# Palletizing robot arm with stand and carton gripper

**Who needs it, and why**
- Packing halls where people still lift cartons from the line onto pallets.
- One robot arm takes cartons from an infeed and stacks them on pallets standing around it.
- Volume: 400 a year.

**What it must do**
- Carry 160 kg at the tool flange, gripper included. Heavier grippers will use the same arm.
- Reach at least 2.8 m from its turning axis to the tool's centre, over a full circle.
- Fill 1,200 × 1,000 mm pallets, 144 mm high, to 2.0 m above the floor. The near long edge stands 1.5 m from the turning axis.
- Keep the load level everywhere.
- Turn about its base at 140°/s and turn the tool at 305°/s.
- Give a load of 70 kg m² a quarter turn in 1 s or less.
- Return to a taught place within ±1 mm.
- Grip up to three cartons of 470 × 262 × 195 mm and 10 kg each, and release them together or singly.

**Room and mass**
- Stand, plugs and hanging cables within 1.4 × 1.4 m of floor.
- Nothing higher than 4.2 m at any position.
- Robot without stand and gripper: 2,000 kg at most, for the hall crane.

**Site**
- Indoors, three shifts, carton dust.
- Loss of power or air must drop neither arm nor cartons.
- ISO 10218-1.

**What it must fit**
- Our separate controller cabinet, 400 V; compressed air at 6 bar.
- Our tool pattern: flange 160 mm, centre bore 63 mm, ten M10 threads and two 10 mm dowel holes on a 125 mm circle, in 30° steps.
- Six air lines, 23 signal wires and earth, available at the tool end.

# The design

## What the pallet asks of the arm

A gripped carton's bottom hangs 540 mm below the tool flange. The flange face lies 300 mm below and 250 mm ahead of the wrist pivot. With 100 mm of lift over a 2.0 m stack, the wrist must rise to 2,940 mm above the floor. For the first layer it must come down to 984 mm. The pallet's far corner lies 2.57 m from the turning axis.

Links of 1,250 and 1,400 mm, on a shoulder 270 mm ahead of the turning axis, cover this. The controller keeps the links no more than 170° apart, which gives a reach of 3,160 mm.

## Five choices that set the layout

| Question | Taken | Rejected | Why it loses |
|---|---|---|---|
| Machine | Four-axis arm with levelling rods | Six-axis arm | Two more wrist drives, only to keep a carton level |
| | | Gantry | Its posts must stand round infeed and pallets, outside 1.4 × 1.4 m |
| Elbow drive | At the shoulder, through crank and push rod | At the elbow | Motor and reducer, 93 kg × 9.81 × 1.25 m, add 1.1 kN m to the shoulder |
| Shoulder balance | Springs | Counterweight | 3.8 kN m at 0.6 m needs 650 kg; the robot passes 2.2 t |
| Height | 760 mm pedestal | Base on the floor | The wrist would have to rise 2,060 mm above the shoulder; the links give 1,624 |
| Grip | Jaws | Suction cups | On dusty card the hold leaks away when the supply stops |

## Four drives

Output torque is motor torque × ratio × 0.8.

| Axis | Motor, rated / peak | Ratio | Output, rated / peak | Motor speed at axis speed |
|---|---|---|---|---|
| Turn | 35 / 88 N m | 121.4 | 3.4 / 8.5 kN m | 2,830 rpm at 140°/s |
| Shoulder, elbow | 35 / 88 N m | 154.8 | 4.33 / 10.9 kN m | 3,510 rpm at 136°/s |
| Tool | 8.3 / 23 N m | 73.2 | 480 / 1,220 N m, capped by the reducer | 3,720 rpm at 305°/s |

- **Turn.** The payload at full reach is 160 × 3.16² = 1,600 kg m². With the arm, about 3,000 is estimated. Peak torque then gives 2.8 rad/s², or 0.9 s to full speed. A hollow reducer carries the robot on its own bearings and lets the harness rise through the middle.
- **Shoulder.** With the lower arm level, weight asks about 6.4 kN m, of which the payload is 160 × 9.81 × 1.25 = 2.0. The balancer leaves about 2.6 for the drive there. It leaves most with the arm about 30° above level: 6.4 × cos 30° − 20.9 kN × 0.104 m = 3.4 kN m, and much the same leaning fully back. The drive's rated 4.33 covers both.
- **Elbow.** The payload asks 160 × 9.81 × 1.4 = 2.2 kN m; wrist and forearm add about 1.2. The crank's counterweight, about 125 kg at 0.7 m, returns 0.9. The drive holds about 2.5 kN m.
- **Tool.** 1,220 / 70 = 17 rad/s², so a quarter turn takes 0.6 s.

## A spring that pulls both ways

Two nested springs, together about 260 N/mm, pull on a pin 110 mm from the shoulder axis. With the arm level they are pressed from 490 to 353 mm: 137 × 260 = 35.6 kN. At a lever of 108 mm this gives 3.8 kN m. Upright, the pull passes almost through the axis. Leaning back, it changes sign and still helps.

The 45 mm pin is case-hardened and serves as the needles' inner race. It slides in between the arm's legs, where no press reaches, and a set screw locks it.

## Links that carry the elbow drive and keep the tool level

With the links 170° apart, the push rod has a lever of only 110 mm about the elbow and carries 3.4 / 0.110 = 31 kN. A straight rod of its 146 mm width would pass 37 mm from the shoulder axis, inside the crank's hub of 152 mm radius. It is therefore bowed. Bow and sidestep together cost about 85 MPa in the 36 mm thick iron.

The levelling rods have the same centres as the links, so the wrist only translates. The payload's offset gives 160 × 9.81 × 0.25 = 392 N m. Over the upper rod's least lever, 210 mm, that is 1.9 kN; over the lower rod's, 117 mm, it is 3.4 kN. A 48 × 4 mm tube with 1,400 mm between pivots buckles at about 140 kN, 41 times that; braking loads, which also bend the pins, have to be worked out.

Elbow, wrist, levelling plate and rod ends have pairs of taper rollers set by shims, since play here would reach the tool. Elbow and wrist turn on separate stub shafts, which leave the middle open for cables. Seals keep dust out, and nipples allow greasing.

## Pieces at 400 a year

Patterns pay at this volume and give hollow links with bosses in one piece. They ask for draft, 4 mm of machining stock and core openings. The openings double as cable ways and hand holes.

| Pieces | Material | Process |
|---|---|---|
| Base, head, lower arm, crank, push rod, elbow casing, levelling plate, balancer castings, motor plates | Ductile iron | Sand cast, milled |
| Forearm, wrist housing | Aluminium A356-T6, to save mass far out | Sand cast, aged, machined |
| Counterweight, rod eyes | Cast steel | Sand cast, machined |
| Levelling rod tubes | S355 | Sawn, welded to their eyes |
| Pedestal | S235 plate, 12 and 25 mm | Laser-cut, welded, top faced |
| Pivot pins, stub shafts, tool flange | 42CrMo4 | Turned; bearing seats ground |
| Balancer pin, pinions | 16MnCr5 | Turned, case-hardened, ground; pinions hobbed |
| Balancer springs | Spring steel | Coiled, shot-peened |
| Covers, connector plate, cable holders | DC01 sheet | Laser-cut; holders bent |
| Gripper deck, bars, adapter | Aluminium 6061-T6 | Laser-cut, sawn, turned |
| Jaws and pads | Stainless 304; NBR | Laser-cut and bent; die-cut |

Motors, reducers, bearings, seals, rail guides, cylinders and valves are bought.

## Holding a carton through a full-speed swing

At 140°/s and 3.16 m, a 10 kg carton feels 189 N sideways and 98 N down, together 213 N. For a carton centred in an outer bay, up to 310 mm farther out, it is 229 N. Each bay has one fixed and one sliding jaw. Its cylinder pulls with (795 − 154) mm² × 0.6 N/mm² = 385 N, rated 380. Two rubber pads at friction 0.6 hold 456 N. Dust may lower this friction, and 229 N at 4.5 bar needs 0.4, so it must be tested.

If the tool turns the same way at 305°/s, that outer carton feels 10 × (2.44² × 3.16 + 7.77² × 0.31) = 375 N sideways, 388 N with its weight; at 4.5 bar the pads hold only 346 N. Raising or lowering the outstretched arm at 136°/s, with 2.64 m from shoulder to wrist, can add 10 × 2.37² × 2.64 = 148 N, and speeding up or braking adds more. Before release, the controller must therefore be set to limit the speeds and accelerations of all axes together while cartons are held, so that none asks more than 229 N; this makes some moves slower.

Each bay has its own valve, so cartons release singly. The valves clamp without current, a check valve traps the air, and a switch stops the robot below 4.5 bar.

## One harness through the hollow axes

Power, encoder and signal lines and six hoses rise through a 103 mm sleeve in the turn axis. They branch to the motors in the head, then run inside both links to the wrist. A free length of 860 mm takes the base's ±180°, or 209° per metre. A free length of 1,220 mm, down the hollow tool axis and in a loop on the gripper, takes the tool's ±360°, or 295° per metre, once cables and hoses rated for both twists are chosen.

## Building and servicing it

1. Set up the pedestal. Join head, turn reducer and base, and lower them onto it.
2. Place the balancer, then lower arm and crank between the cheeks. Slide in the balancer pin.
3. Push the two arm reducers in from outside; add plates and motors, then the turn motor.
4. Hang forearm and wrist, then fit push rod, counterweight and levelling rods.
5. Draw in the harness; fit covers, connector plate and gripper.

Shoulder and elbow drives come out sideways. With the arm upright, long screws hold the balancer's piston while its pin is drawn. The encoder battery board has a second socket, so a new pack goes in before the old one comes out.

## Check against the brief

| Target | Verdict |
|---|---|
| 160 kg | Met for static drive torque, at most 3.4 of 4.33 kN m; the turn reducer's moment rating is to be confirmed |
| Reach 2.8 m | Met, 3.16 m |
| Full circle | Met, ±180°; a swinging latch puts the hard stop just beyond, but can't yet catch the arm at speed |
| 2.0 m stack | Met at near and far corners, top and bottom, with the present elbow travel: lower arm −19 to 70° of −45 to 90°, forearm −91 to 10° of −120 to 15.5°; to be checked again with the new stops |
| Level load | Met by equal link and rod centres |
| 140 and 305°/s | Met by gearing, though not both at once with an outer carton held; the reducers' makers must confirm 23 and 51 rpm; to be tested loaded |
| Quarter turn in 1 s | Met, 0.6 s calculated |
| ±1 mm | To be tested |
| Three cartons, singly or together | Met together; single release needs the cartons about 20 mm apart, so that each touches only its own bay's jaws, and the buyer must say whether the infeed can do that; gripper and cartons weigh 95 kg |
| Floor 1.4 × 1.4 m | Met, about 1.08 × 1.21 m |
| Height 4.2 m | Met, about 3.75 m at the hard stop |
| 2,000 kg | Met, 1,700 kg estimated |
| Power or air loss | Every motor has a brake; brake torque and clamp holding time to be tested, and the jolt on held cartons when brakes fall at speed to be worked out |
| Dust, three shifts | Pivots are sealed, except the balancer's two trunnions, whose greased bronze bushes are to be tested in dust; bearing life and fatigue of castings and springs not yet calculated |
| ISO 10218-1 | To be assessed |
| Tool pattern, cabinet, air, tool lines | Met: flange to pattern, 400 V motors, 6 bar cylinders, six air ports and a 24-pin socket at the wrist |

Weak spots I still have to close:

- The rubber buffers on shoulder and elbow back up software limits; they won't stop an axis at speed. Some end positions meet metal to metal. Before release, both axes need energy-absorbing stops that catch them at full speed with 160 kg before metal meets; these may alter the castings and cost some travel at the ends. The model doesn't have these stops yet; it still shows only the rubber buffers. Over the stack's far top corner the wrist is 2.05 m ahead of the shoulder and 1.30 m above it, which puts the forearm 10° above level; its limit is 15.5°, so the elbow's upper stop may take 5° at most.
- Full elbow torque with the links 170° apart would put 99 kN, about 270 MPa, into the push rod. The controller must limit torque there.
- The turn axis needs an energy-absorbing stop too: at 140°/s it carries 3,000 × 2.44² / 2 = 8.9 kJ, and the latch's rubber stands only 3 mm proud of steel.
- The flange can reach 60 mm below floor level, so software must guard the floor.
- The fixed jaw needs 9 mm beside a carton, and the opened jaw 44 mm. Rows can't close up completely. Two rows of four still fit, 2 × 470 + 9 = 949 mm by 4 × 262 + 3 × 20 = 1,108 mm; the buyer is still to be asked about the gaps.
- The turn reducer's 123 mm hollow must be confirmed before patterns are cut.
- Two thick junctions in the head have no chill of their own; the first castings get an ultrasonic check there.

design.py (build123d, millimetres) builds the pieces and their assembly, and ends with product, the parts list, where each made piece names the folder of its shop programs. Part 1 of 5:

FILE: design.py
"""Four-axis parallel-link palletizing robot, 160 kg, on its pedestal, with a three-bay carton clamp.

Every link is built with x along it, y to the robot's left and its first pivot at the origin.
Castings are built as they leave the sand, with their stock, and are then machined feature by feature.
"""
import functools
import math
from dataclasses import dataclass

from build123d import *


# ---------------------------------------------------------------- axes and links
SHOULDER = (270, 880)             # L and U axes: out from the S axis, up from the base face
LOWER_ARM, FOREARM = 1250, 1400
TOOL = (250, -300)                # flange face from the wrist pivot
CRANK_PIN = (-435, 35)            # push rod pins, on crank and on forearm tail
REAR_PIN = (-305, 140)            # lower levelling rod, from shoulder and from elbow
FRONT_PIN = (440, 340)            # upper levelling rod, from elbow and from wrist
TRUNNION, BALANCER_Y = (-320, 865), 90
BALANCER_PIN = (0, 110)           # on the lower arm
S_RANGE, L_RANGE, U_RANGE, T_RANGE = (-180, 180), (-45, 90), (-120, 15.5), (-360, 360)
S_POSE, L_POSE, U_POSE, T_POSE = 88, 33.5, -31, 2

# ---------------------------------------------------------------- shop standards
STOCK, DRAFT, LEAD_IN, EDGE_BREAK, TOOLING_HOLE = 4, 1.5, 1, 0.5, 8.5
SLIP, SNUG, TIGHT = 0.02, 0.015, 0.04  # play of a sliding fit; interference of a bearing ring (m5), and of a taper roller cup
DIAMOND_D, DIAMOND_L, DIAMOND_SHANK = 10, 16, 7    # diamond pin with a collar
DIAMOND_LAND, DIAMOND_PLAY = 1.5, 0.05             # width of its two lands, and their play in the hole
DIAMOND_COLLAR, DIAMOND_SEAT = (12, 2), (13, 2.2)  # its collar and the counterbore for it
GREASE_THREAD, DRAIN_THREAD, GREASE_HOLE = (10, 1), (20, 1.5), 3  # diameter and pitch, for nipples DIN 71412 and taper plugs DIN 906
GROOVE_W, GROOVE_DEEP, O_RING_CORD, SEAL_WASHER_T, BUFFER_H = 4, 2.3, 3, 1.5, 18
WASHERS = {12: (13, 24, 2.5), 20: (21, 37, 3)}  # ISO 7089: bore, outside, thickness
PITCH = {3: 0.5, 4: 0.7, 5: 0.8, 6: 1, 8: 1.25, 10: 1.5, 12: 1.75, 16: 2, 20: 2.5}
TAP_DRILL = {3: 2.5, 4: 3.3, 5: 4.2, 6: 5, 8: 6.8, 10: 8.5, 12: 10.2, 16: 14, 20: 17.5}
CLEAR = {3: 3.4, 4: 4.5, 5: 5.5, 6: 6.6, 8: 9, 10: 11, 12: 13.5, 16: 17.5, 20: 22}
CAP_HEAD = {3: (5.5, 2.5), 4: (7, 3), 5: (8.5, 4), 6: (10, 5), 8: (13, 6), 10: (16, 8), 12: (18, 10), 16: (24, 14), 20: (30, 17)}  # ISO 4762
FORE, AFT, LEFT, RIGHT, UP, DOWN = (1, 0, 0), (-1, 0, 0), (0, 1, 0), (0, -1, 0), (0, 0, 1), (0, 0, -1)


def polar(r, angle):
    return (r * math.cos(math.radians(angle)), r * math.sin(math.radians(angle)))


def ring(d, count, start=0):
    return [polar(d / 2, start + 360 * k / count) for k in range(count)]


def corners(w, h):
    return [(i * w / 2, j * h / 2) for i in (-1, 1) for j in (-1, 1)]


# ---------------------------------------------------------------- pedestal and base
PEDESTAL_H, PEDESTAL_W, FOOT_W, FLOOR_W, PLATE_T, WALL_T = 760, 840, 880, 1080, 25, 12
TOP_T = PLATE_T - 2                                                     # faced after welding
WALL_H, WALL_Y, SIDE_WALL_X = PEDESTAL_H - 2 * PLATE_T - TOP_T, 412, 320
TOP_HOLE, TOP_HOLE_AT = 60, (0, 150)
FOOT_BOLTS = corners(790, 700) + corners(790, 240)
ANCHORS, ANCHOR_HOLE = corners(990, 990) + corners(990, 330), 26
BASE_W, LUG_H, BASE_DRUM_D, BASE_H, BASE_DECK = 640, 45, 510, 195, 35
BASE_BOLTS, BASE_DOWELS = corners(540, 440) + corners(440, 540), [(-290, 0), (290, 0)]
BOX_W, BOX_Y, BOX_H, BOX_DEEP, DUCT_H = 240, -500, 300, 115, 165
BRACKET_H, BRACKET_AT, BRACKET_BOLTS, BRACKET_WELLS = 50, 245, [(28, 28), (-22, -22)], [(25, -25), (-25, 25)]
PANEL_Z, PANEL_T, PANEL_H = 153, 3, 290
PANEL_SCREWS = corners(220, 270) + corners(220, 90)
AIR_PORTS = [(x, z) for z in (55, 90) for x in (0, -40, 40)]
PORT_D, PORT_PITCH = 16.662, 1.337                                      # G 3/8
POWER_SOCKET, SIGNAL_SOCKET, USER_SOCKET = (-20, -55), (45, -55), (72, 27)
SOCKET_L, SOCKET_SCREWS, HOOD_H = 93, corners(32, 103), 76              # heavy-duty housing, size 16B
PANEL_EARTH, PEDESTAL_EARTH = (12, 22), (190, -375)
SOCKET_H, SOCKET_BACK, PORT_OUT, PORT_BACK = 28, 14, 16, 18
BOARD_AT, BOARD_SIZE, BOARD_T, BOARD_HOLES, STANDOFF_H = (-72, -85), (40, 64), 1.6, corners(30, 54), 12
BATTERY_AT, BATTERY_SCREWS = (-74, 0), [(0, -36), (0, 36)]
LATCH_Y, LATCH_HUB, LATCH_TIP, LATCH_L, LATCH_T, LATCH_SWING = -465, 26, 14, 100, 24.6, 30
LATCH_FLANK = LATCH_SWING - math.degrees(math.asin((LATCH_HUB - LATCH_TIP) / LATCH_L))
LATCH_PAD, LATCH_PAD_AT, LATCH_PAD_PROUD = (30, 22, 10), 42, 3
STOP_SCREWS, STOP_DOWELS = [(52, -10), (82, 38)], [(82, -10), (68, 15)]

# ---------------------------------------------------------------- drives (inside sizes
TURN_PILOT, TURN_FLANGE, TURN_FLANGE_T, TURN_RATIO = 440, 520, 35, 37.34   # hollow cycloidal reducer, RV-500C size
TURN_HOLLOW = 123                                                          # its clear way through carrier and centre gear
TURN_CASE_BOLTS, TURN_CARRIER_BOLTS = ring(485, 24, 7.5), ring(300, 16, 11.25)
TURN_SPIGOT, TURN_SPIGOT_H, TURN_FACE_RING, TURN_DOWEL, TURN_DRAIN_R = 190, 6, 210, (150, 0), 80
TURN_MODULE, TURN_TEETH, TURN_PINION_TEETH, TURN_GEAR_Z, TURN_GEAR_W = 4, 104, 32, 385, 35
TURN_MOTOR_ANGLE = -100
TURN_MOTOR = polar(TURN_MODULE * (TURN_TEETH + TURN_PINION_TEETH) / 2, TURN_MOTOR_ANGLE)
SLEEVE_D, SEAT_W, SEAT_Z, SEAT_H, SEAT_PILOT = 115, 200, 470, 40, 150
ARM_PILOT, ARM_FLANGE, ARM_CARRIER, ARM_RATIO = 310, 370, 272, 154.8       # cycloidal reducer, RV-450E size
CHEEK_T, PLATE_AT, MOTOR_AT = 62, 97, 162                                  # faces, outward from the reducer's output face
ARM_CASE_BOLTS = ring(340, 24, 7.5)
ARM_CARRIER_BOLTS = [polar(r, group + a) for group in (90, 210, 330) for r, a in ((115, -15), (115, 0), (115, 15), (85, 0))]
PLATE_RIM, PLATE_BOLT_SEAT, PLATE_PLUGS = 38, 22, [(0, 130), (0, -130)]
WRIST_PILOT, WRIST_FLANGE, WRIST_FLANGE_T, WRIST_RATIO = 182, 222, 22, 32.54  # hollow cycloidal reducer, RV-50C size
WRIST_CARRIER_R, WRIST_PIN_ANGLE, WRIST_FACE_RING = 44, 105, 65
WRIST_CASE_BOLTS, WRIST_DOWELS = ring(204, 8, 22.5), ring(2 * WRIST_CARRIER_R, 2, WRIST_PIN_ANGLE)
WRIST_CARRIER_BOLTS = [polar(WRIST_CARRIER_R, a + WRIST_PIN_ANGLE) for a in range(0, 360, 30) if a % 180]
WRIST_MODULE, WRIST_TEETH, WRIST_PINION_TEETH, WRIST_GEAR_Z, WRIST_GEAR_W = 2, 81, 36, -162, 18
WRIST_MOTOR_Y, WRIST_SLEEVE_D = -WRIST_MODULE * (WRIST_TEETH + WRIST_PINION_TEETH) / 2, 50
FLANGE_D, FLANGE_T, FLANGE_CENTRE = 160, 22, 63
FLANGE_THREADS = [polar(62.5, a) for a in range(0, 360, 30) if a % 180]
FLANGE_DOWELS = ring(125, 2)


@dataclass(frozen=True)
class Motor:
    """Catalogue sizes of an AC servo motor; the shaft points to -z from the flange face."""
    square: float
    flange: float
    body: float
    length: float
    pilot: float
    circle: float
    screw: int
    shaft: float
    shaft_length: float
    key: tuple
    hub: float
    end_thread: int
    socket: float


MAIN_MOTOR = Motor(180, 20, 210, 255, 114.3, 200, 12, 42, 113, (12, 8, 80), 60, 10, 40)
WRIST_MOTOR = Motor(130, 12, 140, 175, 110, 145, 8, 22, 58, (6, 6, 36), 35, 6, 26)
SHAFT_SHOULDER, O_RING_AT, CARRIER_BOLT_SEAT, INPUT_BOLT_SEAT = 7, 8, 84.5, 22

# ---------------------------------------------------------------- head
HEAD_FACE, HEAD_FLANGE_D, HEAD_PARTING, HEAD_FLANGE_TOP, HEAD_DECK, GEAR_ROOM_TOP = 285, 680, 304, 318, 445, 426
L_FACE, U_FACE = 143, -190        # y of the two reducers' output faces
CHEEK_GAP = (-199, 152)
CRADLE_Z, CRADLE_IN, CRADLE_OUT = 745, 153, 180
HEAD_ROWS = [  # z, rear, front, right, left, corner radius
    (440, -295, 295, -295, 295, 293), (520, -295, 328, -287, 284, 262), (600, -295, 366, -272, 262, 212),
    (700, -295, 412, -259, 228, 130), (800, -295, 434, -250, 203, 60), (870, -295, 436, -248, 200, 40)]
HEAD_ROOM_ROWS = [(445, -271, 271, -271, 271, 268), (520, -271, 301, -262, 258, 238), (600, -271, 339, -243, 228, 188), (702, -271, 380, -196, 149, 104)]
HEAD_BOSSES = [(x, z) for z in (735, 640) for x in (-170, 55)]
HEAD_RIBS, HEAD_WINDOWS = [(58, 608), (-48, 685)], [(130, 250), (226, 90), (290, 50)]  # x and top; angle and width
DOG_HOLES = [p for p in ring(640, 36, 5) if p[1] > -290 and p[0] < 315]
RING_HOLES = [polar(215, a) for a in range(-15, 196, 15)]
SHROUD_H, SHROUD_W, SHROUD_LEGS, SHROUD_T, SHROUD_SCREWS = 355, 224, (140, 100), 2, [(-60, 0), (60, 0)]
FAN_AT, FAN_SCREWS, SHROUD_WINDOW = (-20, 92), corners(124, 124), (0, 227, 56, 104)

# ---------------------------------------------------------------- links
LOWER_ARM_ROWS = [  # x, right, left, front, rear, corner radius
    (0, -130, 140, -146, 34, 14), (160, -130, 138, -142, 32, 14), (300, -141, 126, -138, 27, 14), (450, -150, 120, -137, 24, 14),
    (700, -150, 120, -137, 24, 14), (900, -156, 120, -136, 24, 14), (1000, -170, 124, -130, 26, 14), (1100, -195, 130, -110, 38, 14),
    (1180, -209, 133, -86, 56, 14), (1250, -211, 133, -70, 68, 14)]
LOWER_ARM_WALL, LOWER_ARM_MID, HUB_R, HUB_RELIEF, EAR_T, EAR_GAP, EAR_R = 16, -15, 150, 140, 50, 5, 76
ARM_CROTCHES, CROTCH_R, ROOT_TAPER, EAR_ROOT_Y = (190, 975), 20, 170, -125  # where the box ends in legs and in ears; their roots taper into its walls
CABLE_WINDOW, FORK_WEB_Z, FORK_WEB_X = (120, 44), (-56, -38), (870, 1015, 1105)  # cross wall and web that tie the ears together
FOLD_STOP, STOP_RIB_T = 31.5, 28                                            # angle between lower arm and forearm at which their buffers bear
ARM_BOSS, ARM_BUFFER_LEAN = (282, -20), 41.5                                # its buffer stands square to the crank's edge at that angle
LEG_T, BACK_STOP = 40, -46.5                                                # right leg; L at which the buffer on its heel bears
HEEL_R, HEEL_W, LANDING_ANGLE = 195, 44, -66                                # that buffer's radius, its seat, and where it lands in the head
ELBOW_SIDES, WRIST_SIDES, FOREARM_MID, FOREARM_JOINT, FOREARM_WALL = (-159, 81), (-115, 55), -30, 285, 11
CASING_ROWS = [(-190, -152, 40, 22, 160, 16), (-110, -152, 72, -6, 170, 16), (0, -152, 74, -20, 172, 16), (120, -146, 72, -20, 172, 16),
               (210, -130, 66, -20, 170, 16), (FOREARM_JOINT + STOCK, -126, 66, -20, 168, 16)]
TAIL_ROWS, CASING_WALL = [(-435, -212, -108, -14, 86, 12), (-350, -212, -104, -8, 110, 12), (-270, -188, -40, 8, 136, 14)], 15
FOREARM_ROWS = [(295, -100, 40, 5, 143, 22), (470, -100, 40, 4, 139, 22), (800, -100, 40, -18, 108, 22), (1100, -100, 40, -45, 71, 22),
                (1250, -106, 46, -54, 61, 20), (1400, -111, 51, -58, 58, 16)]
JOINT_Z, JOINT_W, JOINT_H, JOINT_T, JOINT_LAND = 74, 196, 188, 22, 26
JOINT_BOLTS, JOINT_DOWELS = corners(170, 156) + corners(170, 52), [(0, 81), (0, -81)]
PUSH_ROD_T, PUSH_ROD_FOOT_Y, PUSH_ROD_Y, PUSH_ROD_KNEE, PUSH_ROD_HOLE = 36, -117, -160, (70, 290), (940, 108)
PUSH_ROD_HOLES, PUSH_ROD_RIDGE, FORK_GAP, FORK_W = [(625, 170), (625, 232)], 12, 60, 110
CRANK_HOLES, ARM_HOLES = [(-190, 20), (-190, -90), (-500, -95), (-500, -135)], [(x, z) for x in (400, 880) for z in (-8, -104)]  # tooling holes
WRIST_HOLES = [(150, 20), (310, -40), (335, 170), (395, 220)]  # tooling holes
WRIST_PAD, WRIST_PAD_SCREWS, WRIST_CLAMP_SCREWS = (276, 110), corners(36, 60), [(x, -100) for x in (180, 225, 270)]
ARM_RIBS, FOREARM_VENTS = (542, 597), [(445, 5), (1215, -52)]
PLATE_HOLES, ROD_HOLES = [(-20, 125), (110, 95), (130, 190), (310, 250)], [(330, 170), (1110, 65)]  # tooling holes
WEIGHT_FACE, WEIGHT_BOLTS = (-590, -262, -168), corners(100, 110)
LOWER_ROD_Y, UPPER_ROD_Y, ROD_D, ROD_WALL, EYE_SHANK = 308, 139, 48, 4, 95
PLATE_HUB, PLATE_MID, CRANK_MID = (153, 219), 188, -157
DECK_TOP, DECK_BOTTOM, WRIST_SEAT, WRIST_MOTOR_TURN = -100, -195, -245, 90
WRIST_OUTPUT = WRIST_SEAT - TOOL[1] - FLANGE_T
TURN_PINION_END, WRIST_PINION_END = TURN_GEAR_Z - 2 - SEAT_Z - SEAT_H, WRIST_GEAR_Z - 2 - DECK_TOP

# ---------------------------------------------------------------- pivots
ROD_BEARING, ROD_SEAL = (35, 62, 18), (45, 62, 6)       # taper roller 32007: bore, outside, width
STUB_BEARING, STUB_SEAL = (60, 95, 23), (70, 95, 8)     # taper roller 32012
CRANK_BEARING, NEEDLE_BEARING = (55, 100, 31), (45, 55, 30)  # sealed spherical roller BS2-2211; needle NK 45/30, which runs on the hardened pin
NEEDLE_SEAL, ROD_WIPER, CRANK_FLOAT, SEAL_PROUD = (45, 55, 4), (40, 50, 7), 2, 0.5
END_CAP, END_CAP_AT, STUB_CORE = (85, 8), 40, 78        # closes a stub bearing's grease room toward the cables
# Shims are picked at assembly, in steps of 0.02, thinner than their gap: by 0.03 to 0.05 where a pair of bearings sits on one pin,
# and by 0.5 at the elbow and 0.15 a side at the wrist, whose forks spring.
SHIM_T = 1
RETAINER_T, RETAINER_SCREWS, ELBOW_CAP_H = 8, ring(38, 4), 18
MOTOR_SEAL, SLEEVE_SEAL, WRIST_SEAL = (60, 82, 12), (SLEEVE_D, 140, 12), (50, 68, 8)  # rotary shaft lip seals, DIN 3760
EYE_W, EYE_R, BOSS_T, BOSS_GAP = 52, 46, 45, 3
ROD_PIN_L, FORK_PIN_L, FORK_SHOULDER = BOSS_T + BOSS_GAP + EYE_W - ROD_SEAL[2], 95, (FORK_W - EYE_W) / 2 + ROD_SEAL[2]
PIN_HEAD, PIN_HEAD_T, PIN_SCREWS, PIN_CORE, NIPPLE_WELL, NIPPLE_SUNK = 84, 8, ring(66, 4, 45), ROD_SEAL[0] - 2 * STOCK, 28, 6
SCREW_WELL, SCREW_SEAT, TRUNNION_HEAD_T = 11, 3, 6      # balancer and push rod pass close over fork and trunnion pins, so their screws are sunk
STUB_HEAD, STUB_HEAD_T, STUB_SUNK, STUB_SCREWS, STUB_JACKS = 130, 14, 8.5, ring(104, 6), ring(104, 2, 90)
CAP_T, CAP_SCREWS, WASHER_T = 8, ring(116, 4, 45), 4

# ---------------------------------------------------------------- balancer (inside
CASE_R, CASE_WALL, CASE_REAR, CASE_FRONT, LID_T, LID_BOSS, LID_PILOT = 138, 10, -225, 300, 25, 60, 4
LID_BOLTS = corners(244, 190) + corners(190, 244)
TRUNNION_FACE, BUSH_D, BUSH_L, BUSH_COLLAR, BALANCER_ROD_D, GUIDE_L = 146, 50, 25, 3, 40, 47
BALANCER_PIN_L, BALANCER_LUG_Y, BALANCER_LUG_R, SET_SCREW_L, COVER_PLUG_D = 103, 53, 38, 25, 40
PISTON_AT, PISTON_T, BALANCER_EYE_L, BALANCER_EYE_W = -660, 20, 90, 40   # from the pin in the lower arm
SPRINGS = {"outer": (220, 30, 6.5), "inner": (148, 20, 10)}              # outside diameter, wire, active coils
SPRING_FREE, PISTON_STEP, END_COVER_SCREWS = 490, 8, ring(90, 3, 60)

# ---------------------------------------------------------------- covers and cable holders
COVER, COVER_T, COVER_SCREWS, COVER_HOLE = (150, 110), 2, corners(130, 90), (110, 70)
WIDE_COVER, WIDE_COVER_SCREWS, WIDE_COVER_HOLE = (160, 170), corners(140, 150), (120, 130)
TIE_BAR_W, TIE_BAR_DEEP = 14, (8, 26)  # cast across each hand hole
SIDE_COVER_SCREWS = [(-55, 0), (45, 42), (45, -42)]
STRIP_W, STRIP_T, STRIP_FOOT, STRIP_RISE, STRIP_TONGUE, STRIP_SCREWS = 30, 3, 45, 55, 45, [(-36, 0), (-19, 0)]
POST_RISE, POST_LEAN, POST_TONGUE, POST_FOOT, POST_SCREWS = 140, 35, 60, 75, [(-65, 0), (-48, 0)]
SERVICE_H, SERVICE_W, SERVICE_FOOT, SERVICE_SCREWS = 225, 72, 34, [(22, -22), (22, 22)]
SERVICE_PORTS, SERVICE_SOCKET = [(y, z) for z in (85, 115, 145) for y in (-17, 17)], (15, 190)

# ---------------------------------------------------------------- gripper (mechanism
GRIP_L, GRIP_W, GRIP_DECK_T, ADAPTER_H, ADAPTER_SLOT = 930, 500, 15, 55, (36, 40)
FRAME_BAR, LONG_BAR_SCREWS, SHORT_BAR_SCREWS = (20, 30), [(-370, 0), (-60, 0), (60, 0), (370, 0)], [(-70, 0), (70, 0)]
BAYS, RAIL_X, RAIL_Y, RAIL_L, BLOCK_Y, BLOCK_H = (-310, 0, 310), (-120, 120), -170, 160, -160, 30   # profile rail, size 20
RAIL_SCREWS, BLOCK_SCREWS = [(0, -60), (0, 0), (0, 60)], corners(32, 36)
JAW_W, JAW_H, JAW_T, JAW_FLANGE, JAW_BEND = 300, 355, 6, 115, 10
JAW_OPEN, JAW_SQUEEZE = 35, 25  # stroke each way from touching a carton; under full force a pair of jaws springs by 15
JAW_PAD, JAW_PAD_Z = (290, 60, 3), -322
JAW_HOLES = [(y + step, z) for y in (-124, 0, 124) for step in (-11, 11) for z in (-44, -64)]
JAW_WINDOWS = [(x, z, 72, h) for x in (-66, 66) for z, h in ((-122, 100), (-245, 84))]
CYLINDER_Y, CYLINDER_SCREWS, CYLINDER_PORTS = -124, corners(54, 72), [(0, -34), (0, 42)]
SPACER, DOG_Y, DOG_T, DOG_H, DOG_SCREWS, CYLINDER_AXIS = (50, 60), -210, 20, 25, [(-16, 0), (16, 0)], 14
PISTON_ROD_END = CYLINDER_Y - DOG_Y - DOG_T / 2
ADAPTER_DOWELS, ADAPTER_SCREWS = [(0, -42), (0, 42)], [(-36, -22), (-36, 22)]
DECK_TIES, TIE_HOLES = [(180, 0), (155, -128), (-155, -128)], [(0, -16), (0, 16)]
VALVES_AT, VALVE_H, VALVE_SCREWS = (365, 0), 55, [(-58, 0), (58, 0)]
CARTON, CARTONS_AT, CARTON_TOP = (262, 470, 195), (80, 345), -345
JAW_Y = CARTON[1] / 2 + JAW_PAD[2]
FITTING_D, FITTING_PITCH, FITTING_L = 9.728, 0.907, 24                  # G 1/8


# ================================================================ modelling helpers
def face(at, out, turn=0):
    """A place on a machined face: z is the way out of the metal."""
    return Plane(at, x_dir=(0, out[0], 0) if out[0] else FORE, z_dir=out).location * Rot(0, 0, turn)


def side(point, y, out):
    return face((point[0], y, point[1]), out)


def spots(place, pattern, z=0):
    return [place * Pos(x, y, z) for x, y in pattern]


def each(places, pattern, z=0):
    return [at for place in places for at in spots(place, pattern, z)]


def lift(place, z):
    return place * Pos(0, 0, z)


def behind(place, z):
    """The opposite face of a wall that is z thick."""
    return place * Pos(0, 0, -z) * Rot(180, 0, 0)


def rounded(points, radius=0):
    """A polygon of (x, y) or (x, y, corner radius)."""
    corner_of, arcs = [Vector(*p[:2]) for p in points], []
    for k, p in enumerate(points):
        here, r = corner_of[k], p[2] if len(p) > 2 else radius
        a, b = (corner_of[k - 1] - here).normalized(), (corner_of[(k + 1) % len(points)] - here).normalized()
        half = math.radians(a.get_angle(b)) / 2
        arcs.append([here + a * (r / math.tan(half)), here + (a + b).normalized() * (r / math.sin(half) - r), here + b * (r / math.tan(half))] if r else [here])
    return joined(arcs)


def belt(*wheels):
    """The outline that a belt takes round circles (x, y, r), anticlockwise; a negative r is a hollow."""
    normals, arcs = [], []
    for (x0, y0, r0), (x1, y1, r1) in zip(wheels, wheels[1:] + wheels[:1]):
        normals.append(math.atan2(y1 - y0, x1 - x0) - math.acos((r0 - r1) / math.hypot(x1 - x0, y1 - y0)))
    for k, (x, y, r) in enumerate(wheels):
        wrap = (normals[k] - normals[k - 1]) % math.copysign(math.tau, r)
        arcs.append([Vector(x + r * math.cos(normals[k - 1] + wrap * f), y + r * math.sin(normals[k - 1] + wrap * f)) for f in (0, 0.5, 1)])
    return joined(arcs)


def joined(arcs):
    edges = []
    for arc, following in zip(arcs, arcs[1:] + arcs[:1]):
        edges += [Edge.make_three_point_arc(*arc)] if len(arc) == 3 else []
        edges += [Edge.make_line(arc[-1], following[0])] if (arc[-1] - following[0]).length > 1e-6 else []
    sketch = Face(Wire(edges))
    return sketch if sketch.normal_at().Z > 0 else -sketch


def box(u0, u1, v0, v1, r=0):
    return rounded([(u0, v0), (u1, v0), (u1, v1), (u0, v1)], r)


def rect(w, h, r=0, at=(0, 0)):
    return box(at[0] - w / 2, at[0] + w / 2, at[1] - h / 2, at[1] + h / 2, r)


def disc(d, at=(0, 0)):
    return Face(Wire.make_circle(d / 2, Plane((*at, 0))))


def hexagon(across):
    return rounded(ring(across / math.cos(math.pi / 6), 6))


def prism(on, sketch, a, b, edge=0, parting=None):
    """The sketch drawn out from a to b along "x" (sketch in y, z), "y" (x, z), "z" or a place's own z.
    With a parting it has draft away from there; edge rounds its ends."""
    if isinstance(on, str):
        a, b, parting = (-a, -b, None if parting is None else -parting) if on == "y" else (a, b, parting)
        on = {"x": Plane.YZ, "y": Plane.XZ, "z": Plane.XY}[on].location
    a, b = sorted((a, b))
    if parting is None:
        ends, solid = (a, b), Solid.extrude(Pos(0, 0, a) * sketch, (0, 0, b - a))
    else:
        root = min(max(parting, a), b)
        ends, halves = [z for z in (a, b) if z != root], []
        for z in ends:
            half = Solid.extrude(Pos(0, 0, root) * sketch, (0, 0, z - root))
            walls = [f for f in half.faces() if abs(f.normal_at().Z) < 0.5]
            halves.append(half.draft(walls, Plane((0, 0, root), z_dir=(0, 0, z - root)), DRAFT))
        solid = halves[0].fuse(halves[1]) if halves[1:] else halves[0]
    if edge:
        solid = solid.fillet(edge, [e for e in solid.edges() if any(abs((e @ 0).Z - z) + abs((e @ 0.5).Z - z) < 1e-4 for z in ends)])
    return on * solid


def pad(*sizes, **more):
    add(prism(*sizes, **more))


def pocket(*sizes, **more):
    add(prism(*sizes, **more), mode=Mode.SUBTRACT)


def blend(part, radius):
    """Fillets the crease that the last feature made."""
    fillet(part.edges(Select.NEW), radius)


def faired(rows, count):
    """Rows at even steps on curves that pass through the given rows without overshoot."""
    rates = [[(v - u) / (b[0] - a[0]) for u, v in zip(a, b)] for a, b in zip(rows, rows[1:])]
    slopes = [rates[0], *([2 * p * q / (p + q) if p * q > 0 else 0 for p, q in zip(a, b)] for a, b in zip(rates, rates[1:])), rates[-1]]
    out = []
    for i in range(count):
        x = rows[0][0] + (rows[-1][0] - rows[0][0]) * i / (count - 1)
        k = max(j for j in range(len(rows) - 1) if rows[j][0] <= x)
        h = rows[k + 1][0] - rows[k][0]
        t = (x - rows[k][0]) / h
        out.append([(1 + 2 * t) * (1 - t) ** 2 * a + t * (1 - t) ** 2 * h * p + t * t * (3 - 2 * t) * b + t * t * (t - 1) * h * q
                    for a, b, p, q in zip(rows[k], rows[k + 1], slopes[k], slopes[k + 1])])
    return out


def section(y0, y1, z0, z1, r, parting):
    """A box whose top and bottom have draft from a ridge, which lies as near to the parting (a y) as it can."""
    ridge = min(max(parting, y0 + r + 3), y1 - r - 3)
    a, b = (abs(y - ridge) * math.tan(math.radians(DRAFT)) for y in (y0, y1))
    return rounded([(y0, z0 + a, r), (ridge, z0, 0), (y1, z0 + b, r), (y1, z1 - b, r), (ridge, z1, 0), (y0, z1 - a, r)])


def beam(rows, wall=0, parting=None, count=14):
    """A box section lofted along x; with a wall, the room inside it."""
    sections = []
    for x, y0, y1, z0, z1, r in faired(rows, count):
        sizes = y0 + wall, y1 - wall, z0 + wall, z1 - wall, max(r - wall, 8)
        sections.append(Plane.YZ.offset(x) * (box(*sizes) if parting is None else section(*sizes, parting)).outer_wire())
    return Solid.make_loft(sections)


def flange(w, h, r, thickness):
    """Stands across a parting at x = 0, with its stock under z = 0; rim and back have draft."""
    return prism("z", section(-w / 2, w / 2, -h / 2, h / 2, r, 0), -STOCK, 2 * thickness) & prism("x", box(-h, h, -thickness, thickness), -w, w, parting=0)


def tower(rows):
    return Solid.make_loft([Pos(0, 0, z) * box(*sizes).outer_wire() for z, *sizes in faired(rows, 8)])


def bent(line, thickness, radius):
    """The section of a strip bent along the line; the metal lies to the line's left."""
    points = [Vector(*p) for p in line]
    ways = [(b - a).normalized() for a, b in zip(points, points[1:])]
    near, far = [], []
    for p, a, b in zip(points, ways[:1] + ways, ways + ways[-1:]):
        shift, bend = Vector(-(a + b).Y, (a + b).X) * (thickness / (1 + a.dot(b))), a.cross(b).Z
        radii = (0, 0) if abs(bend) < 1e-6 else (radius + thickness, radius) if bend > 0 else (radius, radius + thickness)
        near.append((p.X, p.Y, radii[0]))
        far.append((p.X + shift.X, p.Y + shift.Y, radii[1]))
    return rounded(near + far[::-1])


def spur(module, teeth, backlash):
    """Involute spur gear, 20 degrees, with a tooth on +x."""
    pitch, pressure = module * teeth / 2, math.radians(20)
    base, root, tip = pitch * math.cos(pressure), pitch - 1.25 * module, pitch + module

    def half(r):
        roll = math.acos(min(base / r, 1))
        return math.degrees((math.pi * module / 2 - backlash) / (2 * pitch) + math.tan(pressure) - pressure - math.tan(roll) + roll)

    flank, arcs = (max(base, root), pitch, tip), []
    for k in range(teeth):
        a = 360 * k / teeth
        rising, falling = ([Vector(*polar(r, a + way * half(r))) for r in flank] for way in (-1, 1))
        feet = [[[Vector(*polar(root, a + way * half(root)))]] if root < base else [] for way in (-1, 1)]
        arcs += [*feet[0], rising, falling[::-1], *feet[1]]
    return joined(arcs)


# ================================================================ machined features
# Each one marks what is cut from the piece that is being built, and is noted in FEATURES, from which the programs are worked out.
FEATURES, CASTINGS, building, chips = {}, {}, [], []


def piece(make):
    @functools.cache
    @functools.wraps(make)
    def build(*sizes):
        building.append(make.__name__)
        FEATURES[make.__name__] = []
        shape = make(*sizes)
        building.pop()
        return shape
    return build


def note(kind, **sizes):
    FEATURES[building[-1]].append({"kind": kind, **sizes})


def as_cast(part):
    CASTINGS[building[-1]] = part.part


def spun(profile):
    return Solid.revolve(Plane.XZ * rounded(profile), 360, Axis.Z)


def remove(tool, places):
    chips.extend(at * tool for at in places)


def machined(part, broken=(), openings=math.inf):
    """Takes away what the features so far cut, and gives the finished piece.
    broken: faces whose outer edge is chamfered, with those of their openings that are at least this wide."""
    add(list(chips), mode=Mode.SUBTRACT)
    chips.clear()
    for plane in map(Plane, broken):
        land = min((f for f in part.faces().filter_by(plane) if plane.contains(f.center(), 1e-4)), key=lambda f: (f.center() - plane.origin).length)
        break_edge(part, plane, land.outer_wire(), False)
        for rim in land.inner_wires():
            if max(rim.bounding_box().size) >= openings:
                break_edge(part, plane, rim, True)
    return part.part


def break_edge(part, plane, rim, opening):
    place = Plane(rim.bounding_box().center(), z_dir=plane.z_dir).location
    if len(rim.edges()) == 1:
        r, out = rim.edge().radius, -EDGE_BREAK if opening else EDGE_BREAK
        add(place * spun([(r - 2 * out, EDGE_BREAK), (r + out, -2 * EDGE_BREAK), (r + out, EDGE_BREAK)]), mode=Mode.SUBTRACT)
    else:
        middles = [edge @ 0.5 for edge in rim.edges()]
        chamfer(part.edges().filter_by(lambda edge: edge @ 0.5 in middles), EDGE_BREAK)
    note("broken", place=place, rim=rim, opening=opening)


def faced(place, d, hole=0, stock=STOCK):
    """A round face, d across."""
    remove(Solid.make_cylinder(d / 2, stock + 1), [place])
    note("faced", place=place, d=d, hole=hole, stock=stock)


def flat(place, w, h, stock=STOCK):
    """A face within w by h, with the face mill's corners."""
    remove(prism("z", rect(w, h, 25), 0, stock + 1), [place])
    note("flat", place=place, w=w, h=h, stock=stock)


def flank(place, w, h):
    """A face at the end of a long piece, of which half the width is side-milled from each side."""
    remove(prism("z", rect(w + 20, h + 20), 0, STOCK + 1), [place])
    for turn in (0, 180):
        note("flank", place=place * Rot(0, 0, turn) * Plane((w / 2, 0, 0), x_dir=UP, z_dir=FORE).location, length=h, depth=w / 2 + 1)


def lands(place, w, h, land):
    """The back of a flange, side-milled along its two edges for the washers."""
    for turn in (0, 180):
        remove(prism("z", box(w / 2 - land, w, -h, h), 0, STOCK + 5), [place * Rot(0, 0, turn)])
        note("flank", place=place * Rot(0, 0, turn) * Plane((w / 2, 0, 0), x_dir=UP, z_dir=FORE).location, length=h, depth=land)


def grooved(place, bore):
    """The groove in a face for an O-ring of this bore."""
    r, half = (bore + O_RING_CORD) / 2, GROOVE_W / 2
    remove(spun([(r - half, -GROOVE_DEEP), (r + half, -GROOVE_DEEP), (r + half, 0.5), (r - half, 0.5)]), [place])
    note("grooved", place=place, r=r, width=GROOVE_W, depth=GROOVE_DEEP)


def spigot(place, d, height, around):
    """A pilot that stands on the face, which is cleared out to the diameter around."""
    remove(spun([(d / 2, 0), (around / 2, 0), (around / 2, height + 1), (d / 2 - LEAD_IN - 1, height + 1), (d / 2, height - LEAD_IN)]), [place])
    note("spigot", place=place, d=d, height=height, around=around)


def bored(place, d, depth, cored=0, through=False, fit=True):
    """A seat (H7 if it is a fit) with its lead-in, opened from a cored hole."""
    r, c, depth = d / 2, LEAD_IN if fit else 0, depth + 0.9 * through
    remove(spun([(0, -depth), (r, -depth), *([(r, -c)] if c else []), (r + c, 0), (0, 0)]), [place])
    note("bored", place=place, d=d, depth=depth, cored=cored, through=through, fit=fit)


def drill_point(d, depth):
    return [(0, -depth - 0.3 * d), (d / 2, -depth)]


def drilled(places, d, depth, through=True, ream=False, sunk=None):
    """Holes with their full diameter to depth; sunk is a counterbore (diameter, depth)."""
    mouth = [(d / 2, -sunk[1]), (sunk[0] / 2, -sunk[1]), (sunk[0] / 2, 1)] if sunk else [(d / 2, 1)]
    remove(spun([*drill_point(d, depth + through), *mouth, (0, 1)]), places)
    note("drilled", places=places, d=d, depth=depth + through, through=through, ream=ream, sunk=sunk)


def diamond_seat(places):
    drilled(places, DIAMOND_D, DIAMOND_SHANK + 4, through=False, ream=True, sunk=DIAMOND_SEAT)


def tapped(places, m, depth, through=False, pitch=None, drill_depth=None):
    core = m - pitch if pitch else TAP_DRILL[m]
    pitch = pitch or PITCH[m]
    drill_depth = drill_depth or depth + (1 if through else 3 * pitch)
    floor = [(0, -depth - 1), (m / 2, -depth - 1)] if through else [*drill_point(core, drill_depth), (core / 2, -depth), (m / 2, -depth)]
    remove(spun([*floor, (m / 2, 1), (0, 1)]), places)
    note("tapped", places=places, m=m, pitch=pitch, core=core, depth=depth, drill_depth=drill_depth, through=through)


def grease_way(places, depth, size=GREASE_THREAD):
    """A drilling with the thread for a nipple or a plug at its mouth."""
    tapped(places, size[0], size[0], pitch=size[1], drill_depth=depth)


def cross_hole(d, z):
    """Leads grease from a pin's middle to its bearing."""
    drilled([face((0, d / 2, z), LEFT)], GREASE_HOLE, d / 2 - 2)


def turned(start, outside, inside=(), chamfer=LEAD_IN):
    """Half section about z. outside and inside are steps (diameter, z where it ends) from start upward; outer corners are chamfered."""
    def stairs(steps):
        return [Vector(d / 2, z) for (d, end), (before, begin) in zip(steps, [(0, start), *steps]) for z in (begin + 2 * (0 < before - d < 0.5), end)]
    points, profile = stairs(outside) + stairs(inside or [(0, outside[-1][1])])[::-1], []
    for k, p in enumerate(points):
        a, b = p - points[k - 1], points[(k + 1) % len(points)] - p
        c = min(chamfer, 0.4 * a.length, 0.4 * b.length) if p.X > 0 and a.normalized().cross(b.normalized()).Z > 0.5 else 0
        profile += [(q.X, q.Y) for q in ((p - a.normalized() * c, p + b.normalized() * c) if c else (p,))]
    note("turned", profile=profile)
    return Plane.XZ * rounded(profile)


def bearing_seat(place, bearing, seal, cored):
    bored(place, bearing[1] - TIGHT, bearing[2] + seal[2], cored)


def stub_housing(place, d, wall):
    """Takes end cap, bearing and seal."""
    faced(place, d, STUB_CORE)
    bearing_seat(place, STUB_BEARING, STUB_SEAL, STUB_CORE)
    floor = STUB_BEARING[2] + STUB_SEAL[2]
    bored(lift(place, -floor), END_CAP[0], wall - floor, STUB_CORE, through=True)


def pin_core(place, thickness):
    pocket(place, disc(PIN_CORE), -thickness - STOCK - 2, STOCK + 2)


def pin_seat(place, thickness, d=PIN_HEAD + 20):
    """Takes a flanged rod pin."""
    faced(place, d, PIN_CORE)
    bored(place, ROD_SEAL[0], thickness, PIN_CORE, through=True)
    tapped(spots(place, PIN_SCREWS), 6, 14)


def stub_seat(place):
    """An ear that takes a flanged stub shaft."""
    faced(place, 2 * EAR_R + 8, STUB_SEAL[0] - 2 * STOCK)
    bored(place, STUB_SEAL[0], EAR_T, STUB_SEAL[0] - 2 * STOCK, through=True)
    tapped(spots(place, STUB_SCREWS), 8, 22)


# ================================================================ faces where pieces meet
ORIGIN, ELBOW, TIP = (0, 0), (LOWER_ARM, 0), (FOREARM, 0)
BASE_TOP, BASE_CEILING = face((0, 0, BASE_H), UP), face((0, 0, BASE_H - BASE_DECK), DOWN)
PANEL_FACE, LATCH_FACE = face((0, BOX_Y, PANEL_Z), RIGHT), face((0, LATCH_Y, BOX_H), UP)
BASE_STRIP, BASE_DRAIN = BASE_CEILING * Pos(0, 220) * Rot(0, 0, 90), face((0, BASE_DRUM_D / 2 + 3, BASE_H - 19), LEFT)
BASE_EARTHS = [BASE_CEILING * Pos(-66, 190), face((BOX_W / 2, -360, 90), FORE)]
BRACKETS = [Pos(i * BRACKET_AT, j * BRACKET_AT, LUG_H + BRACKET_H / 2) * Rot(0, 0, 90 - 90 * i) * Rot(90 - 90 * i * j, 0, 0) for i, j in corners(2, 2)]
BRACKET_THREADS = [Pos(at.position.X, at.position.Y, LUG_H) for at in each(BRACKETS, BRACKET_BOLTS)]
STOP_BLOCKS = [lift(LATCH_FACE, PLATE_T) * Rot(0, 180, 0), LATCH_FACE]
STOP_FLANK = Rot(0, 0, -LATCH_FLANK) * Pos(LATCH_HUB, LATCH_PAD_AT)
STOP_THREADS, STOP_PINS = (spots(LATCH_FACE, [(i * x, y) for i in (-1, 1) for x, y in pattern]) for pattern in (STOP_SCREWS, STOP_DOWELS))
HEAD_UNDER, HEAD_ROOF, SEAT_FACE = face((0, 0, HEAD_FACE), DOWN), face((0, 0, HEAD_DECK + 3), UP), face((*TURN_MOTOR, SEAT_Z), UP)
HEAD_POST, HEAD_PLUGS = HEAD_ROOF * Pos(92, -12) * Rot(0, 0, 180), [polar(118, 140), polar(118, 215)]
EYE_BOLT_FACE, HEAD_BUFFER = face((-462, -84, 700), UP), face((388, -70, 717), UP)
L_OUTPUT, U_OUTPUT = side(SHOULDER, L_FACE, LEFT), side(SHOULDER, U_FACE, RIGHT)
TRUNNION_SEATS = [side(TRUNNION, BALANCER_Y + CRADLE_OUT, LEFT), side(TRUNNION, BALANCER_Y - CRADLE_OUT, RIGHT)]
PIN_REACH = EYE_W / 2 + BOSS_GAP + BOSS_T
ROD_FOOT = (SHOULDER[0] + REAR_PIN[0], SHOULDER[1] + REAR_PIN[1])
HEAD_PIN, PLATE_REAR_PIN = side(ROD_FOOT, LOWER_ROD_Y + PIN_REACH, LEFT), side(REAR_PIN, LOWER_ROD_Y - PIN_REACH, RIGHT)
PLATE_FRONT_PIN, WRIST_PIN = side(FRONT_PIN, UPPER_ROD_Y + PIN_REACH, LEFT), side(FRONT_PIN, UPPER_ROD_Y - PIN_REACH, RIGHT)
ARM_HUB, CRANK_HUB = side(ORIGIN, L_FACE, LEFT), side(ORIGIN, U_FACE, RIGHT)
ARM_LEG, CRANK_INSIDE, ARM_PIN = side(ORIGIN, -132, RIGHT), side(ORIGIN, -140, LEFT), side(BALANCER_PIN, L_FACE, LEFT)
ARM_COVERS = [face((x, LOWER_ARM_MID, 32), UP) for x in (580, 870)]
ARM_BUFFER = lift(Pos(ARM_BOSS[0], CRANK_MID, ARM_BOSS[1]) * Rot(0, -ARM_BUFFER_LEAN, 0), 56)
HEEL_Y = ARM_LEG.position.Y + LEG_T / 2
HEAD_LANDING = side(SHOULDER, HEEL_Y, RIGHT) * Rot(0, 0, LANDING_ANGLE) * Pos(HEEL_R, 0)
HEEL = side(ORIGIN, HEEL_Y, RIGHT) * Rot(0, 0, LANDING_ANGLE + BACK_STOP - 90) * Pos(HEEL_R, -BUFFER_H)
HEEL_BUFFER = HEEL * face((0, 0, 0), LEFT)
PIN_LOCK = face((BALANCER_PIN[0], BALANCER_LUG_Y, BALANCER_PIN[1] + BALANCER_LUG_R), UP)
EAR_REACH = EAR_T + EAR_GAP
ELBOW_EARS = [side(ELBOW, ELBOW_SIDES[0] - EAR_REACH, RIGHT), side(ELBOW, ELBOW_SIDES[1] + EAR_REACH, LEFT)]
WRIST_EARS = [side(ORIGIN, WRIST_SIDES[0] - EAR_REACH, RIGHT), side(ORIGIN, WRIST_SIDES[1] + EAR_REACH, LEFT)]
ELBOW_SEATS = [side(ORIGIN, ELBOW_SIDES[0], RIGHT), side(ORIGIN, ELBOW_SIDES[1], LEFT)]
WRIST_SEATS = [side(TIP, WRIST_SIDES[0], RIGHT), side(TIP, WRIST_SIDES[1], LEFT)]
PLATE_SEATS = [side(ORIGIN, PLATE_HUB[0], RIGHT), side(ORIGIN, PLATE_HUB[1], LEFT)]
CRANK_FORK, TAIL_FORK = side(CRANK_PIN, PUSH_ROD_FOOT_Y + FORK_W / 2, LEFT), side(CRANK_PIN, PUSH_ROD_Y - FORK_W / 2, RIGHT)
JOINT_FACE, CRANK_END = face((FOREARM_JOINT, FOREARM_MID, JOINT_Z), FORE), face(WEIGHT_FACE, FORE)
CASING_COVER, CASING_BUFFER = side((165, 88), -154, RIGHT), face((250, FOREARM_MID, -24), DOWN)
FOREARM_COVER = face((780, FOREARM_MID, -28), DOWN)
WRIST_UNDER, WRIST_DECK = face((TOOL[0], 0, WRIST_SEAT), DOWN), face((TOOL[0], 0, DECK_TOP), UP)
WRIST_MOTOR_FACE, WRIST_STRIP, SERVICE_FACE = WRIST_DECK * Pos(0, WRIST_MOTOR_Y) * Rot(0, 0, WRIST_MOTOR_TURN), WRIST_DECK * Pos(-100, 0) * Rot(0, 0, 180), WRIST_DECK * Pos(72, 18)
SERVICE_FRONT, SERVICE_STRIP = SERVICE_FACE * face((STRIP_T, 0, 0), FORE), face((0, -20, SERVICE_H), AFT, 90)

WRIST_PLUGS, WRIST_DRAIN = [(-52, 38), (48, -36)], face((TOOL[0] + WRIST_FLANGE / 2 + 3, 0, WRIST_SEAT + 30), FORE)
CASE_MOUTH, CASE_END = face((CASE_FRONT, 0, 0), FORE), face((CASE_REAR, 0, 0), AFT)
CASE_TRUNNIONS = [side(ORIGIN, TRUNNION_FACE, LEFT), side(ORIGIN, -TRUNNION_FACE, RIGHT)]
SHROUD_FACE = face((0, -SEAT_W / 2, SEAT_H / 2), RIGHT)
PANEL_SOCKETS, HOOD_GLAND = spots(PANEL_FACE, [POWER_SOCKET, SIGNAL_SOCKET], PANEL_T), face((0, -SOCKET_L / 2 - 24, 44), RIGHT)
BOARD_FACE, BATTERY_FACE = (behind(PANEL_FACE * Pos(*at), 0) for at in (BOARD_AT, BATTERY_AT))
TOOL_FACE, GRIP_TOP, GRIP_UNDER = face((0, 0, 0), DOWN), Pos(0, 0, -ADAPTER_H), face((0, 0, -ADAPTER_H - GRIP_DECK_T), DOWN)
FLANGE_PIN = behind(TOOL_FACE * Rot(0, 0, WRIST_PIN_ANGLE) * Pos(WRIST_CARRIER_R, 0), FLANGE_T)
LONG_BARS = [GRIP_TOP * Pos(0, j * (GRIP_W - FRAME_BAR[0]) / 2) for j in (-1, 1)]
SHORT_BARS = [GRIP_TOP * Pos(i * (GRIP_L - FRAME_BAR[0]) / 2, 0) * Rot(0, 0, 90) for i in (-1, 1)]
FRAME_SCREWS = [behind(at, GRIP_DECK_T) for at in each(LONG_BARS, LONG_BAR_SCREWS) + each(SHORT_BARS, SHORT_BAR_SCREWS)]
RAILS, SPACERS = (spots(GRIP_UNDER, [(x + rail, y) for x in BAYS for rail in RAIL_X]) for y in (-RAIL_Y, BLOCK_Y))
CYLINDERS, VALVES = spots(GRIP_UNDER, [(x, -CYLINDER_Y) for x in BAYS]), GRIP_TOP * Pos(*VALVES_AT)
VALVE_INLET, VALVE_GAUGE = face((-48, -12, 22), AFT), face((-20, 40, 22), LEFT)


def eye_faces(point, y, width=EYE_W):
    return [side(point, y + width / 2, LEFT), side(point, y - width / 2, RIGHT)]


PUSH_ROD_EYES = eye_faces(ORIGIN, PUSH_ROD_FOOT_Y) + eye_faces(ELBOW, PUSH_ROD_Y)


def link(frame, point, angle):
    """The frame of a link that is pivoted at a point of another and raised by the angle against it."""
    return frame * Pos(point[0], 0, point[1]) * Rot(0, -angle, 0)


RISE = 90 - L_POSE
FRAMES = {"base": Pos(0, 0, PEDESTAL_H)}
FRAMES["head"] = FRAMES["base"] * Rot(0, 0, 90 + S_POSE)
FRAMES["lower arm"] = link(FRAMES["head"], SHOULDER, RISE)
FRAMES["crank"] = link(FRAMES["head"], SHOULDER, U_POSE)
FRAMES["push rod"] = link(FRAMES["crank"], CRANK_PIN, RISE - U_POSE)
FRAMES["forearm"] = link(FRAMES["lower arm"], ELBOW, U_POSE - RISE)
FRAMES["plate"] = link(FRAMES["lower arm"], ELBOW, -RISE)
FRAMES["lower rod"] = link(FRAMES["head"], ROD_FOOT, RISE) * Pos(0, LOWER_ROD_Y)
FRAMES["upper rod"] = link(FRAMES["plate"], FRONT_PIN, U_POSE) * Pos(0, UPPER_ROD_Y)
FRAMES["wrist"] = link(FRAMES["forearm"], TIP, -U_POSE)
FRAMES["tool"] = link(FRAMES["wrist"], TOOL, 0) * Rot(0, 0, 180 + T_POSE)
PULL = link(link(Pos(), SHOULDER, RISE), BALANCER_PIN, 0).position - Vector(TRUNNION[0], 0, TRUNNION[1])
FRAMES["balancer"] = link(FRAMES["head"], TRUNNION, math.degrees(math.atan2(PULL.Z, PULL.X))) * Pos(0, BALANCER_Y)
FRAMES["balancer rod"] = FRAMES["balancer"] * Pos(PULL.length, 0, 0)
SPRING_FITTED = CASE_FRONT - LID_PILOT - PULL.length - PISTON_AT


# ================================================================ castings
@piece
def make_base():
    half, wall = BASE_W / 2, 18
    lug = [(half, 170, 14), (half, half, 22), (170, half, 14), (110, 262, 60), (-110, 262, 60)]
    feet = [(*tuple(Vector(x, y).rotate(Axis.Z, a))[:2], r) for a in (0, 90, 180, 270) for x, y, r in lug]
    with BuildPart() as p:
        pad("z", rounded(feet), -STOCK, LUG_H - 4, 6, parting=-STOCK)
        pad("z", disc(BASE_W - 10), -STOCK, 30, 6, parting=-STOCK)
        pad("z", disc(BASE_DRUM_D + 6), -STOCK, BASE_H - 3, 8, parting=-STOCK)
        for at in corners(2 * BRACKET_AT, 2 * BRACKET_AT):
            pad("z", rect(122, 122, 22, at), 30, LUG_H + STOCK, parting=0)
        add(spun([(0, 20), (276, 20), (276, 29), (256.5, 31, 12), (255, 60), (0, 60)]))
        pad("z", disc(400), BASE_H - 10, BASE_H + STOCK, parting=0)
        pad("z", disc(TURN_SPIGOT + 2 * STOCK), BASE_H, BASE_H + TURN_SPIGOT_H + STOCK, parting=0)
        pad(BASE_DRAIN, rect(44, 40, 10, (0, 5)), -16, 0)
        # Cable duct and connector box
        pad("x", rounded([(BOX_Y, 6), (-200, 6), (-200, DUCT_H), (BOX_Y + BOX_DEEP, DUCT_H, 16), (BOX_Y + BOX_DEEP, BOX_H + STOCK, 12),
                          (BOX_Y, BOX_H + STOCK)]), -BOX_W / 2, BOX_W / 2, 3)
        pocket("z", disc(BASE_DRUM_D - 2 * wall), -30, BASE_H - BASE_DECK + 1, 4, parting=-30)
        pad(BASE_CEILING, disc(450), -5, STOCK)
        pocket("x", rounded([(BOX_Y - 30, 26), (-150, 26), (-150, DUCT_H - 15), (BOX_Y + BOX_DEEP - 15, DUCT_H - 15, 25),
                             (BOX_Y + BOX_DEEP - 15, BOX_H - 30, 14), (BOX_Y - 30, BOX_H - 30)]), 20 - BOX_W / 2, BOX_W / 2 - 20, 8)
        pocket("z", disc(SLEEVE_D - 2 * STOCK), 100, 220)
        as_cast(p)
        for y in (-170, 170):
            flat(face((0, y, 0), DOWN), BASE_W + 60, 400)
        faced(BASE_CEILING, 456, SLEEVE_D - 20)
        faced(lift(BASE_TOP, TURN_SPIGOT_H), TURN_SPIGOT + 16, SLEEVE_D - 20)
        spigot(BASE_TOP, TURN_SPIGOT - SLIP, TURN_SPIGOT_H, 410)
        grooved(BASE_TOP, TURN_FACE_RING)
        lugs = spots(face((0, 0, LUG_H), UP), corners(2 * BRACKET_AT, 2 * BRACKET_AT))
        for at in lugs:
            flat(at, 130, 130)
        flat(face((0, BOX_Y + BOX_DEEP / 2, BOX_H), UP), BOX_W + 50, BOX_DEEP + 40)
        bored(lift(BASE_TOP, TURN_SPIGOT_H), SLEEVE_D, BASE_DECK + TURN_SPIGOT_H, SLEEVE_D - 2 * STOCK, through=True)
        drilled(spots(BASE_TOP, TURN_CARRIER_BOLTS), CLEAR[16], BASE_DECK)
        diamond_seat(spots(BASE_TOP, [TURN_DOWEL]))
        # Old grease leaves the gear room at its lowest point
        drilled([BASE_TOP * Pos(0, TURN_DRAIN_R, TURN_SPIGOT_H)], 9.8, BASE_H + TURN_SPIGOT_H - BASE_DRAIN.position.Z, through=False)
        grease_way([BASE_DRAIN], BASE_DRAIN.position.Y - TURN_DRAIN_R + 2, DRAIN_THREAD)
        tapped(BRACKET_THREADS, 16, LUG_H, through=True)
        drilled(spots(face((0, 0, LUG_H), UP), BASE_BOLTS), CLEAR[20], LUG_H)
        drilled(spots(face((0, 0, 30), UP), BASE_DOWELS), 20, 30, ream=True)
        drilled([face((0, 290, 30), UP)], 12, 30, ream=True)
        tapped([LATCH_FACE, *STOP_THREADS], 16, 30, through=True)
        drilled(STOP_PINS, 12, 30, ream=True)
        tapped(spots(PANEL_FACE, PANEL_SCREWS), 6, 12)
        tapped(spots(BASE_STRIP, STRIP_SCREWS) + BASE_EARTHS, 6, 12)
        return machined(p, broken=[face((0, 0, 0), DOWN), *lugs, LATCH_FACE], openings=BASE_DRUM_D / 2)


@piece
def make_transport_bracket():
    """Has two screws of its own in the base; the hold-down screws pass freely through its two wells."""
    top = face((0, 0, BRACKET_H / 2), UP)
    with BuildPart() as p:
        pad("z", rounded([(-56, -24, 10), (-24, -56, 10), (115, -56, 14), (115, 56, 14), (-56, 56, 14)]), -BRACKET_H / 2 - STOCK, BRACKET_H / 2 + STOCK, 8, parting=0)
        pad("z", belt((90, 0, 42), (165, 0, 38)), -16, 16, 8, parting=0)
        blend(p, 5)
        add(spun([(0, -30), (19, -30), (18, 0), (19, 30), (0, 30)]).moved(Pos(165, 0)), mode=Mode.SUBTRACT)
        as_cast(p)
        flat(top * Pos(32, 0), 220, 140)
        flat(behind(top, BRACKET_H) * Pos(32, 0), 220, 140)
        for well in spots(top, BRACKET_WELLS):
            bored(well, 40, BRACKET_H, through=True, fit=False)
        drilled(spots(top, BRACKET_BOLTS), CLEAR[16], BRACKET_H)
        return machined(p)


def cradle(r, top):
    return rounded([(BALANCER_Y - r, top, 0), (BALANCER_Y - r, CRADLE_Z - r, r), (BALANCER_Y + r, CRADLE_Z - r, r), (BALANCER_Y + r, top, 0)])
